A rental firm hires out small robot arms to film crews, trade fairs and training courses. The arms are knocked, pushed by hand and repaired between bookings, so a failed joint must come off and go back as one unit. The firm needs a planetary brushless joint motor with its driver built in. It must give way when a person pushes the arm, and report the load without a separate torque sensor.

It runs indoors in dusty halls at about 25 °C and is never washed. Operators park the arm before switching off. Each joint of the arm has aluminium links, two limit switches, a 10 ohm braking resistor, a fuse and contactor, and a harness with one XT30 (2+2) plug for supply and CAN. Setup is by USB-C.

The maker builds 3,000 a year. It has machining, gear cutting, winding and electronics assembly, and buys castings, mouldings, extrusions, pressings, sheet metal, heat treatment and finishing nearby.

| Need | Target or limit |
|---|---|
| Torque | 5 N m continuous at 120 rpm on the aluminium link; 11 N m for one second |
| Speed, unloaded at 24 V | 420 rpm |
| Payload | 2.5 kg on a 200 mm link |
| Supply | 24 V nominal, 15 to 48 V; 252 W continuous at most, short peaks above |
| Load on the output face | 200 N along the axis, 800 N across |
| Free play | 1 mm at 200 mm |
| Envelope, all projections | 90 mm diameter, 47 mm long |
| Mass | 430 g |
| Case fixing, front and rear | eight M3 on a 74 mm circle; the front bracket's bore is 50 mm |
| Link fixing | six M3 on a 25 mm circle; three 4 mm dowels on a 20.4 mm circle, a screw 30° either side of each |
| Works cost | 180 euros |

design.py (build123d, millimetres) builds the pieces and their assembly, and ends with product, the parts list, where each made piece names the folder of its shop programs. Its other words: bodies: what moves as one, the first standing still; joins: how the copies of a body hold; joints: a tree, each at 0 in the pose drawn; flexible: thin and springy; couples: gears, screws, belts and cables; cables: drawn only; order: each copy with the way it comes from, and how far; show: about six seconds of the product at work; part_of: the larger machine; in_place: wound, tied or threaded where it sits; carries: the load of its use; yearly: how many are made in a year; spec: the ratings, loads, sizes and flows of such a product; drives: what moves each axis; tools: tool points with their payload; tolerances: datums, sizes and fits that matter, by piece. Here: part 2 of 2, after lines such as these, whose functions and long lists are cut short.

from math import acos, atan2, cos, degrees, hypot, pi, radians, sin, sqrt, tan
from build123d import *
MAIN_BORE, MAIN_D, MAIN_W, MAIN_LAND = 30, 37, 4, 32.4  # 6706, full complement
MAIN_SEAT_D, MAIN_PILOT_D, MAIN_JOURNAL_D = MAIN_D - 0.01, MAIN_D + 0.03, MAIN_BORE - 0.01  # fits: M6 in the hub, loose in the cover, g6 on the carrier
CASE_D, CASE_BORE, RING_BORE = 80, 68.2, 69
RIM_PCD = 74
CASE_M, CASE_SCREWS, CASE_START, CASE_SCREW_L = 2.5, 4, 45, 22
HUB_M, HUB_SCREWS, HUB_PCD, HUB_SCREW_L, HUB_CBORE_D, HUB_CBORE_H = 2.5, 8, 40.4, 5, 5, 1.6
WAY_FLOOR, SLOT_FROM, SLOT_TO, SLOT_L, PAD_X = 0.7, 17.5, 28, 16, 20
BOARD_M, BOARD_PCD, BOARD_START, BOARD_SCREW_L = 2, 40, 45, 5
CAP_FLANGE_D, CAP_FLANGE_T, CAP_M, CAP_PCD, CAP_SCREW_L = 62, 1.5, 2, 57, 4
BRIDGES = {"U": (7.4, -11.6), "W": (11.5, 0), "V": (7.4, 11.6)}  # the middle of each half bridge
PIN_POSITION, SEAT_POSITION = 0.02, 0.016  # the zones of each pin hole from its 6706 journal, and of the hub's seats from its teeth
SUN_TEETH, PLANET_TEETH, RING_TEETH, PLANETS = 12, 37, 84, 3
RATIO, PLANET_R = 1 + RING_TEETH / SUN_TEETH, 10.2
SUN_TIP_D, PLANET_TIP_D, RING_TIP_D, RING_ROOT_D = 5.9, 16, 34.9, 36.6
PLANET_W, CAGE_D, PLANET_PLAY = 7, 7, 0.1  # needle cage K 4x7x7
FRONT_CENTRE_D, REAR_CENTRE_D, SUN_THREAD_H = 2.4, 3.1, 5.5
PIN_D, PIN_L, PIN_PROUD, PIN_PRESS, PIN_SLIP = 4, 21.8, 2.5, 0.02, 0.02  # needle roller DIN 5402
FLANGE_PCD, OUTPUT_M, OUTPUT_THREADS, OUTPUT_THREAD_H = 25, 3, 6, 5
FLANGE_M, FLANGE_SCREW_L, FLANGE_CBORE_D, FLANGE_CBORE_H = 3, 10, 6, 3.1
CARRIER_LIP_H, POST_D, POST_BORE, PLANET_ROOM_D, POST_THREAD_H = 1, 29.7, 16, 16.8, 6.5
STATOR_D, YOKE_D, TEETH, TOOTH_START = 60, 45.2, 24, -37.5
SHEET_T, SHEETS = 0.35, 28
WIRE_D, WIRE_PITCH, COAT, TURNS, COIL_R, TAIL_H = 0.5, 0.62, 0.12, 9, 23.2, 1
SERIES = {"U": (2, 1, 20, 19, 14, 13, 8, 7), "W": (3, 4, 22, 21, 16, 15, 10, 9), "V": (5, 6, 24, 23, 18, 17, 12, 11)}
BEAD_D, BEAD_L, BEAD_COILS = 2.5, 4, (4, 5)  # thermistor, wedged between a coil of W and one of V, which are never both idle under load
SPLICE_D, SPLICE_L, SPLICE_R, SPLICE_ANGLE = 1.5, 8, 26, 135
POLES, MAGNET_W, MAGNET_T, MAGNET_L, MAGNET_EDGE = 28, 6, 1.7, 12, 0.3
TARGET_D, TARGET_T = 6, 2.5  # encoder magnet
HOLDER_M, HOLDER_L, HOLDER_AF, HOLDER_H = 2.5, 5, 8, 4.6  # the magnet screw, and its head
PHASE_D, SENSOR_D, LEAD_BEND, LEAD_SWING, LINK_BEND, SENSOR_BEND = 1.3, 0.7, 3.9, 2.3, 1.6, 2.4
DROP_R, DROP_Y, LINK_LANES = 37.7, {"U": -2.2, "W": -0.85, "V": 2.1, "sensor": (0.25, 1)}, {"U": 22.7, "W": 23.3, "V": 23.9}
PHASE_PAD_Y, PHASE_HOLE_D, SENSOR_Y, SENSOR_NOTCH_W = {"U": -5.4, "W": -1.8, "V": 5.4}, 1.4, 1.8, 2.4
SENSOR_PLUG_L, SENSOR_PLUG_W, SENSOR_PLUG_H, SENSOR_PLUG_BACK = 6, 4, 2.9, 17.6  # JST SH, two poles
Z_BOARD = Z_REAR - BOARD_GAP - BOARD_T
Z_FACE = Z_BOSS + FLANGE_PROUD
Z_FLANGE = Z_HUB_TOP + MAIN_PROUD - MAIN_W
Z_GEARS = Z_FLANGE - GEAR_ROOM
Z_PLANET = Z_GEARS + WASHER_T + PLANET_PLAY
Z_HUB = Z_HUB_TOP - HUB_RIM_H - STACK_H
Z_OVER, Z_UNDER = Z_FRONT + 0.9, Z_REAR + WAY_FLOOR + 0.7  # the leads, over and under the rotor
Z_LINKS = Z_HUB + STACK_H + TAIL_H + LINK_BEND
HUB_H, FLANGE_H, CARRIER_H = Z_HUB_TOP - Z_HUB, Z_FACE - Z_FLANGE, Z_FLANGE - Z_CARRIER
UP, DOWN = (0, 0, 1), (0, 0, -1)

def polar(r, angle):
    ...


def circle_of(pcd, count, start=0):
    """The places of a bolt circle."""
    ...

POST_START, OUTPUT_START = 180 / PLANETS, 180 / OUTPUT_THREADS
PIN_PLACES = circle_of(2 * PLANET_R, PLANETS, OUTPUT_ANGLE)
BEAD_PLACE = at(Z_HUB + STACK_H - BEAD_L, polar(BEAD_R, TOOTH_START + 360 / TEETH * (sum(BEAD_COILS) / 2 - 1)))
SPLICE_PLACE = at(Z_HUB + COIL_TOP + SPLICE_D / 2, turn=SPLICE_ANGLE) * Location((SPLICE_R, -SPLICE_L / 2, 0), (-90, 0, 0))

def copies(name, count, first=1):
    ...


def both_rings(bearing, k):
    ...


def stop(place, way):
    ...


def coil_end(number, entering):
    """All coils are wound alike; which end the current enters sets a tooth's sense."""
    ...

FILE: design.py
def link(start, end, lane, arriving=DOWN):
    """Magnet wire from a coil's end to the next coil or to the star splice: straight if that is near, else round the hub."""
    first, last = (degrees(atan2(p.Y, p.X)) for p in (start, end))
    span = (last - first + 180) % 360 - 180
    way = 1 if span > 0 else -1
    joining, leaving = (degrees(2 * (LINK_BEND + abs(lane - hypot(p.X, p.Y))) / lane) for p in (start, end))
    along = abs(span) - joining - leaving
    steps = int(along / 20) + 1
    angles = [first + way * (joining + along * k / steps) for k in range(steps + 1)] if along > 0 else []
    plan = [Vector(x, y, Z_LINKS) for x, y in ((start.X, start.Y), *[polar(lane, a) for a in angles], (end.X, end.Y))]
    out, back = (plan[1] - plan[0]).normalized(), (plan[-1] - plan[-2]).normalized()
    return [stop(start, UP), stop(plan[0] + out * LINK_BEND, out), *[stop(place, polar(1, a + way * 90)) for place, a in zip(plan[1:], angles)],
            *[stop(plan[-1] - back * LINK_BEND, back)] * (arriving == DOWN), stop(end, arriving)]


def lead(start, drop_y, end):
    """From the stator over the rotor, down behind the guide, and back under its roof to the board."""
    up, x, drop, flat, end = Vector(UP), Vector(1, 0), Vector(DROP_R, drop_y), Vector(start.X, start.Y), Vector(end)
    corner, mouth = drop - x * (LEAD_BEND + LEAD_SWING), Vector(SLOT_TO, drop_y)
    fork = mouth - x * LEAD_SWING / 2
    out, back = (corner - flat).normalized(), (end - fork).normalized()
    lean = acos(max(0, 1 - (Z_OVER - start.Z) / LEAD_BEND))
    over = [(flat + out * LEAD_BEND * sin(lean), out), (corner - out * LEAD_SWING, out), (corner + x * LEAD_SWING, x)]
    under = [(drop - x * LEAD_BEND, -x), (mouth, -x), (fork + back * LEAD_SWING / 2, back), (end - back * LEAD_BEND, back)]
    return [stop(start, out * cos(lean) + up * sin(lean)), *[stop(place + up * Z_OVER, way) for place, way in over],
            stop(drop + up * (Z_OVER - LEAD_BEND), DOWN), stop(drop + up * (Z_UNDER + LEAD_BEND), DOWN),
            *[stop(place + up * Z_UNDER, way) for place, way in under], stop(end + up * (Z_UNDER - LEAD_BEND), DOWN)]


def wiring():
    cables, z_plug = [], Z_BOARD - SENSOR_PLUG_H / 2
    for (phase, coils), colour in zip(SERIES.items(), ("white", "black", "red")):
        cables.append({"d": PHASE_D, "finish": f"{colour} plastic", "through": lead(coil_end(coils[0], True), DROP_Y[phase], (PAD_X, PHASE_PAD_Y[phase]))})
        links = [link(coil_end(a, False), coil_end(b, True), LINK_LANES[phase]) for a, b in zip(coils, coils[1:])]
        links.append(link(coil_end(coils[-1], False), SPLICE_PLACE.position, LINK_LANES[phase], polar(1, SPLICE_ANGLE + 90)))
        cables += [{"d": WIRE_D, "finish": "copper", "through": way} for way in links]
    for side, drop_y, colour in zip((-0.5, 0.5), DROP_Y["sensor"], ("red", "white")):
        way = lead(BEAD_PLACE.position + (0, side, BEAD_L), drop_y, (PAD_X, SENSOR_Y + side))
        way += [stop((PAD_X, SENSOR_Y + side, z_plug + SENSOR_BEND), DOWN), stop((SENSOR_PLUG_BACK, SENSOR_Y + side, z_plug), (-1, 0, 0))]
        cables.append({"d": SENSOR_D, "finish": f"{colour} plastic", "through": way})
    return cables


def pin_holes(face_z, journal_z):
    """The three pin holes of a carrier half, placed from the face that meets the other half, and from the 6706 journal."""
    return {"datums": [[*polar(POST_BORE / 2 + 1, POST_START), face_z], [MAIN_JOURNAL_D / 2, 0, journal_z]],
            "features": [{"at": [*xy, journal_z], "position": PIN_POSITION} for xy in circle_of(2 * PLANET_R, PLANETS)]}


ANODISED = "#2b333c anodised aluminium"
# 800 N across the flange's face puts 1.23 kN on the front bearing. A caged 6706 bears 0.95 kN; with its full row of 60 balls, 2.3 kN (ISO 76)
OUTPUT_BEARING = {"bought": "full complement ball bearing 6706-2RS MAX C3 30x37x4, C0 2.3 kN", "material": "bearing steel 100Cr6", "finish": "steel"}
SUN_BEARING = {"bought": "ball bearing MR105-ZZ C3 5x10x4", "material": "bearing steel 100Cr6", "finish": "steel"}
SOCKETS = ["Power socket-1", "USB socket-1", "Resistor socket-1", "Switch socket-1", "Sensor plug-1"]

product = {
    "name": "Planetary robot joint 6010-8 with driver",
    "yearly": 3000,
    "pieces": {
        "Front cover": {"folder": "front_cover", "material": "aluminium 6061-T6", "finish": ANODISED},
        "Finned ring": {"folder": "finned_ring", "material": "aluminium 6063-T6", "finish": ANODISED},
        "Rear cover": {"folder": "rear_cover", "material": "aluminium 6061-T6", "finish": ANODISED},
        "Driver cap": {"folder": "driver_cap", "material": "aluminium 6061-T6", "finish": ANODISED},
        "Lead guide": {"folder": "lead_guide", "material": "PBT-GF30", "finish": "black plastic"},
        "Driver board": {"folder": "driver_board", "material": "FR4", "finish": "green plastic"},
        "Ring gear hub": {"folder": "ring_gear_hub", "material": "alloy steel 42CrMo4", "finish": "steel"},
        "Stator lamination": {"folder": "stator_lamination", "material": "electrical steel M270-35A", "finish": "#4f7a3a paint"},
        # Enamelled wire: flexible while it is wound, and stiff once varnished
        "Coil": {"folder": "coil", "material": "copper", "finish": "copper", "flexible": True},
        "Output flange": {"folder": "output_flange", "material": "aluminium 7075-T6", "finish": "aluminium"},
        "Carrier": {"folder": "carrier", "material": "aluminium 7075-T6", "finish": "aluminium"},
        "Planet": {"folder": "planet", "material": "case-hardening steel 16MnCr5", "finish": "steel"},
        "Sun shaft": {"folder": "sun_shaft", "material": "case-hardening steel 16MnCr5", "finish": "steel",
                      "threads": [{"male": False, "d": HOLDER_M, "pitch": 0.45, "from": [0, 0, 0], "to": [0, 0, SUN_THREAD_H]}]},
        "Rotor plate": {"folder": "rotor_plate", "material": "aluminium 7075-T6", "finish": "aluminium"},
        "Rotor ring": {"folder": "rotor_ring", "material": "mild steel S235", "finish": "blackened steel"},
        "Magnet screw": {"folder": "magnet_screw", "material": "stainless steel 303", "finish": "stainless steel",
                         "threads": [{"male": True, "d": HOLDER_M, "pitch": 0.45, "from": [0, 0, HOLDER_H], "to": [0, 0, HOLDER_H + HOLDER_L]}]},
        "Rotor magnet": {"bought": "block magnet NdFeB N45SH 12x6x1.7, nickel plated", "finish": "nickel", "grams": 0.9},
        "Encoder magnet": {"bought": f"MAGNET {TARGET_D}x{TARGET_T}", "finish": "nickel"},  # magnetised across its diameter
        "Output bearing inner ring": {**OUTPUT_BEARING, "grams": 3.3},
        "Output bearing outer ring": {**OUTPUT_BEARING, "grams": 4.6},
        "Sun bearing inner ring": {**SUN_BEARING, "grams": 0.4},
        "Sun bearing outer ring": {**SUN_BEARING, "grams": 0.8},
        "Needle cage": {"bought": "needle roller bearing cage K 4x7x7, graded needles", "material": "bearing steel 100Cr6", "finish": "steel", "grams": 0.5},
        "Thrust washer": {"bought": "hardened shim washer DIN 988 4x8x0.3", "material": "spring steel", "finish": "steel", "grams": 0.1},
        "Rotor shim": {"bought": "shim washer 5x7x0.2", "material": "spring steel", "finish": "steel", "grams": 0.03},
        "Bearing shim": {"bought": "shim ring 30x33x0.2", "material": "spring steel", "finish": "steel", "grams": 0.2},
        "Planet pin": {"bought": "hardened needle roller DIN 5402 4x21.8 G2, flat ends", "material": "bearing steel 100Cr6", "finish": "steel", "grams": 2.2},
        "Sun seal": {"bought": "oil-resistant RTV silicone sealant, one bead", "material": "silicone", "finish": "black rubber", "grams": 0.02},
        "Thermistor": {"bought": "NTC thermistor 10k, epoxy bead", "finish": "black plastic", "grams": 0.05},
        "Star splice": {"bought": "insulated solder splice 1.5x8", "finish": "tin", "grams": 0.1},
        "Power socket": {"bought": "XT30PW (2+2) socket, 15 A", "finish": "black plastic", "grams": 1.6},
        "USB socket": {"bought": "USB-C socket, upright, 6.8 high", "finish": "steel", "grams": 0.7},
        "Resistor socket": {"bought": "JST PH socket B2B-PH-K, 2 poles", "finish": "white plastic", "grams": 0.1},
        "Switch socket": {"bought": "JST PH socket B3B-PH-K, 3 poles", "finish": "white plastic", "grams": 0.15},
        "Sensor plug": {"bought": "JST SH socket and plug, 2 poles", "finish": "white plastic", "grams": 0.1},
        "Gap pad": {"bought": "thermal gap pad 6 W/mK 11x6x1.5, self-adhesive", "material": "silicone", "finish": "grey rubber", "grams": 0.3},
        # All screws take thread locker. Hub and flange screws are class 12.9, drawn to 1.5 and 2 kN; the magnet screw is drawn to 0.5 kN; the others are A2-70
        "Hub screw": {"bought": f"ISO4762 M{HUB_M}x{HUB_SCREW_L}", "finish": "nickel"},
        "Flange screw": {"bought": f"ISO4762 M{FLANGE_M}x{FLANGE_SCREW_L}", "finish": "nickel"},
        "Case screw": {"bought": f"ISO4762 M{CASE_M}x{CASE_SCREW_L}", "finish": "stainless steel"},
        "Board screw": {"bought": f"ISO4762 M{BOARD_M}x{BOARD_SCREW_L}", "finish": "stainless steel"},
        "Cap screw": {"bought": f"ISO4762 M{CAP_M}x{CAP_SCREW_L}", "finish": "stainless steel"},
    },
    "bodies": {
        "case": ["Front cover-1", "Finned ring-1", "Rear cover-1", "Ring gear hub-1"],
        "output": ["Output flange-1", "Carrier-1", "Bearing shim-1", *copies("Planet pin", PLANETS), *copies("Flange screw", PLANETS), *copies("Thrust washer", 2 * PLANETS),
                   *copies("Output bearing inner ring", 2), *copies("Sun bearing outer ring", 2)],
        **{f"planet {k}": [f"Planet-{k}", f"Needle cage-{k}"] for k in range(1, PLANETS + 1)},
        "rotor": ["Sun shaft-1", "Sun seal-1", "Rotor plate-1", "Rotor ring-1", "Rotor shim-1", "Magnet screw-1", "Encoder magnet-1",
                  *copies("Rotor magnet", POLES), *copies("Sun bearing inner ring", 2)],
    },
    # The coils are wound between yoke and shoe and varnished to the stack; the varnish and the gears' grease aren't drawn
    "joins": [
        *[[sheet, above, "weld"] for sheet, above in zip(copies("Stator lamination", SHEETS), copies("Stator lamination", SHEETS - 1, 2))],
        *[[sheet, "Ring gear hub-1", "glue"] for sheet in copies("Stator lamination", SHEETS)],
        *[["Thermistor-1", f"Coil-{number}", "glue"] for number in BEAD_COILS],
        ["Star splice-1", "Coil-12", "glue"],
        *[[ring, "Ring gear hub-1", "press"] for ring in copies("Output bearing outer ring", 2)],
        ["Sun bearing outer ring-1", "Output flange-1", "press"],
        ["Sun bearing outer ring-2", "Carrier-1", "press"],
        *[["Sun seal-1", wetted, "glue"] for wetted in ("Sun shaft-1", "Sun bearing inner ring-1")],
        *[[pin, "Output flange-1", "press"] for pin in copies("Planet pin", PLANETS)],
        ["Rotor ring-1", "Rotor plate-1", "glue"],
        ["Rotor plate-1", "Sun shaft-1", "press"],
        *[[magnet, "Rotor ring-1", "glue"] for magnet in copies("Rotor magnet", POLES)],
        ["Encoder magnet-1", "Magnet screw-1", "glue"],
        *[[pad, "Rear cover-1", "glue"] for pad in copies("Gap pad", len(BRIDGES))],
        *[[socket, "Driver board-1", "solder"] for socket in SOCKETS],
    ],
    "joints": [
        {"name": "output", "type": "hinge", "on": "case", "moves": "output", "at": [0, 0, Z_FLANGE], "axis": UP},
        *[{"name": f"planet {k}", "type": "hinge", "on": "output", "moves": f"planet {k}", "at": [*xy, Z_PLANET + PLANET_W / 2], "axis": UP}
          for k, xy in enumerate(PIN_PLACES, 1)],
        {"name": "rotor", "type": "hinge", "on": "output", "moves": "rotor", "at": [0, 0, Z_GEARS], "axis": UP},
    ],
    # Seen from the carrier, the planets turn -84/37 and the sun +7 times as far as the output: 8 to 1 against the case
    "couples": [
        *[{"follows": f"planet {k}", "drive": "output", "ratio": -RING_TEETH / PLANET_TEETH, "between": [f"Planet-{k}", "Ring gear hub-1"]} for k in range(1, PLANETS + 1)],
        {"follows": "rotor", "drive": "planet 1", "ratio": -PLANET_TEETH / SUN_TEETH, "between": ["Sun shaft-1", "Planet-1"]},
    ],
    # The motor gives 0.45 N m an ampere at the flange and 17.8 rpm a volt: 5 N m at 11 A, 11 N m at 25 A, and 425 rpm at 24 V.
    # At 5 N m the winding loses 37 W cold and 55 W at 150 C. The host's metal link must then keep the front cover under 80 C (1.4 K/W);
    # in still air 3.5 N m lasts. The driver counts each phase's I2t, reads the thermistor, and lowers the current before the winding overheats.
    "drives": [{"joint": "output", "by": ["Stator lamination-14", "Rotor ring-1"], "rated": 5, "peak": 11, "speed": 2520, "brake": False}],
    "tools": [{"on": "Output flange-1", "at": [0, 0, Z_FACE], "payload_kg": 2.5}],
    # Rails: 24 V (15 to 48), 4.5 A at the rated point and 22 A for moments, from the host's fuse and contactor, which is also its stop circuit,
    #   on the XT30 (2+2) with CAN. Its 60 uF and all else on it are rated 100 V or more; a 5 kW diode holds the surge of plugging in at 48 V under 87 V.
    #   12 V, 0.1 A, stepped down for the gate drivers. 3.3 V, 0.15 A, from that, for controller, encoder and CAN.
    # Motor: three half bridges of 100 V and 4 milliohms with four-wire shunts; PTFE leads of 0.6 mm2, soldered to three pads; 11 A rated, 25 A peak.
    # Braking: a chopper feeds the host's 10 ohm resistor on the two-pole JST PH. If the rail still rises, the low sides short the winding.
    # Winding: eight coils in series in each phase, joined in star at the splice; 0.41 ohm between two leads, cold.
    # Encoder: 14 bit, on the board under the rotor's magnet, on SPI. It repeats every 45 degrees of the flange, so the joint homes
    #   at power-up on one of the host's two limit switches, on the three-pole JST PH.
    # Setup: USB-C, data only; a two-line ESD array behind the socket guards the controller's pins.
    # Thermistor: two leads to the JST SH plug, on an ADC input. No holding brake.
    "cables": wiring(),
    "order": [
        {"put": ["Ring gear hub-1"]},
        {"group": "stator", "steps": [
            {"put": ["Stator lamination-1"]},
            *[{"put": [sheet], "from": UP, "travel": 5} for sheet in copies("Stator lamination", SHEETS - 1, 2)],
            {"put": copies("Coil", TEETH), "in_place": "wound"},
            {"put": ["Thermistor-1", "Star splice-1"], "from": UP, "travel": 10}]},
        {"put": ["@stator"], "from": DOWN, "travel": 20},
        {"group": "sun", "steps": [
            {"put": ["Sun shaft-1"]},
            {"put": ["Sun seal-1"], "in_place": "poured"}]},
        {"group": "gear set", "steps": [
            {"put": ["Output flange-1"]},
            {"put": copies("Planet pin", PLANETS), "from": UP, "travel": 22},
            {"put": both_rings("Output bearing", 1), "from": DOWN, "travel": 20},
            {"put": both_rings("Sun bearing", 1), "from": DOWN, "travel": 20},
            {"put": ["@sun"], "from": DOWN, "travel": 20},
            {"put": copies("Thrust washer", PLANETS), "from": DOWN, "travel": 22},
            {"put": copies("Needle cage", PLANETS), "from": DOWN, "travel": 22},
            {"put": copies("Planet", PLANETS), "from": DOWN, "travel": 22},
            {"put": copies("Thrust washer", PLANETS, PLANETS + 1), "from": DOWN, "travel": 15}]},
        {"put": ["@gear set"], "from": UP, "travel": 25},
        {"group": "rear carrier", "steps": [
            {"put": ["Carrier-1"]},
            {"put": ["Bearing shim-1"], "from": UP, "travel": 15},
            {"put": both_rings("Output bearing", 2), "from": UP, "travel": 15},
            {"put": both_rings("Sun bearing", 2), "from": UP, "travel": 15}]},
        {"put": ["@rear carrier"], "from": DOWN, "travel": 22},
        {"put": copies("Flange screw", PLANETS), "from": UP, "travel": 18},
        {"put": ["Rotor shim-1"], "from": DOWN, "travel": 10},
        {"group": "rotor", "steps": [
            {"put": ["Rotor plate-1"]},
            {"put": ["Rotor ring-1"], "from": UP, "travel": 8},
            {"put": copies("Rotor magnet", POLES), "from": UP, "travel": 15}]},
        # In a guide, against the magnets' pull
        {"put": ["@rotor"], "from": DOWN, "travel": 20},
        {"put": ["Magnet screw-1"], "from": DOWN, "travel": 10},
        {"put": ["Encoder magnet-1"], "from": DOWN, "travel": 5},
        # The leads are laid in the guide's lanes while it lies open
        {"put": ["Lead guide-1"], "from": [1, 0, 0], "travel": 20},
        {"put": ["Front cover-1"], "from": UP, "travel": 15},
        {"put": copies("Hub screw", HUB_SCREWS), "from": UP, "travel": 12},
        {"put": ["Finned ring-1"], "from": DOWN, "travel": 25},
        {"put": ["Rear cover-1"], "from": DOWN, "travel": 10},
        {"put": copies("Case screw", CASE_SCREWS), "from": DOWN, "travel": 28},
        {"put": copies("Gap pad", len(BRIDGES)), "from": DOWN, "travel": 5},
        {"group": "driver", "steps": [
            {"put": ["Driver board-1"]},
            {"put": SOCKETS, "from": DOWN, "travel": 8}]},
        {"put": ["@driver"], "from": DOWN, "travel": 8},
        {"put": copies("Board screw", 4), "from": DOWN, "travel": 14},
        {"put": ["Driver cap-1"], "from": DOWN, "travel": 12},
        {"put": copies("Cap screw", 4), "from": DOWN, "travel": 14},
    ],
    "show": [
        {"move": {"output": 90}, "seconds": 1.2},
        {"move": {"output": -90}, "seconds": 1.6},
        {"move": {"output": 360}, "seconds": 3, "steady": True},
    ],
    "tolerances": {
        "Output flange": pin_holes(0, MAIN_W / 2),
        "Carrier": pin_holes(CARRIER_H, CARRIER_LIP_H + MAIN_W / 2),
        "Ring gear hub": {"datums": [[HUB_PCD / 2, 0, HUB_H], [*polar(RING_TIP_D / 2, 180 / RING_TEETH), Z_PLANET + PLANET_W / 2 - Z_HUB]],
                          "features": [{"at": [MAIN_SEAT_D / 2, 0, z - Z_HUB], "position": SEAT_POSITION} for z in (Z_GEARS - 1, Z_FLANGE + 1)]},
    },
    "part_of": "robot arm or leg",
    "carries": [{"on": ["Output flange-1"], "newtons": 200}],
    "spec": {"size": [CASE_D, CASE_D, Z_FACE + PIN_PROUD], "grams": 388, "volts": 24, "watts": 252,
             "loads": [{"joint": "output", "newton_metres": 11}, {"on": "Output flange-1", "newtons": 800, "way": [1, 0, 0], "at": [0, 0, Z_FACE]}],
             "mates": [["Front cover-1", f"PCD {RIM_PCD}"], ["Output flange-1", f"PCD {FLANGE_PCD}"]]},
}
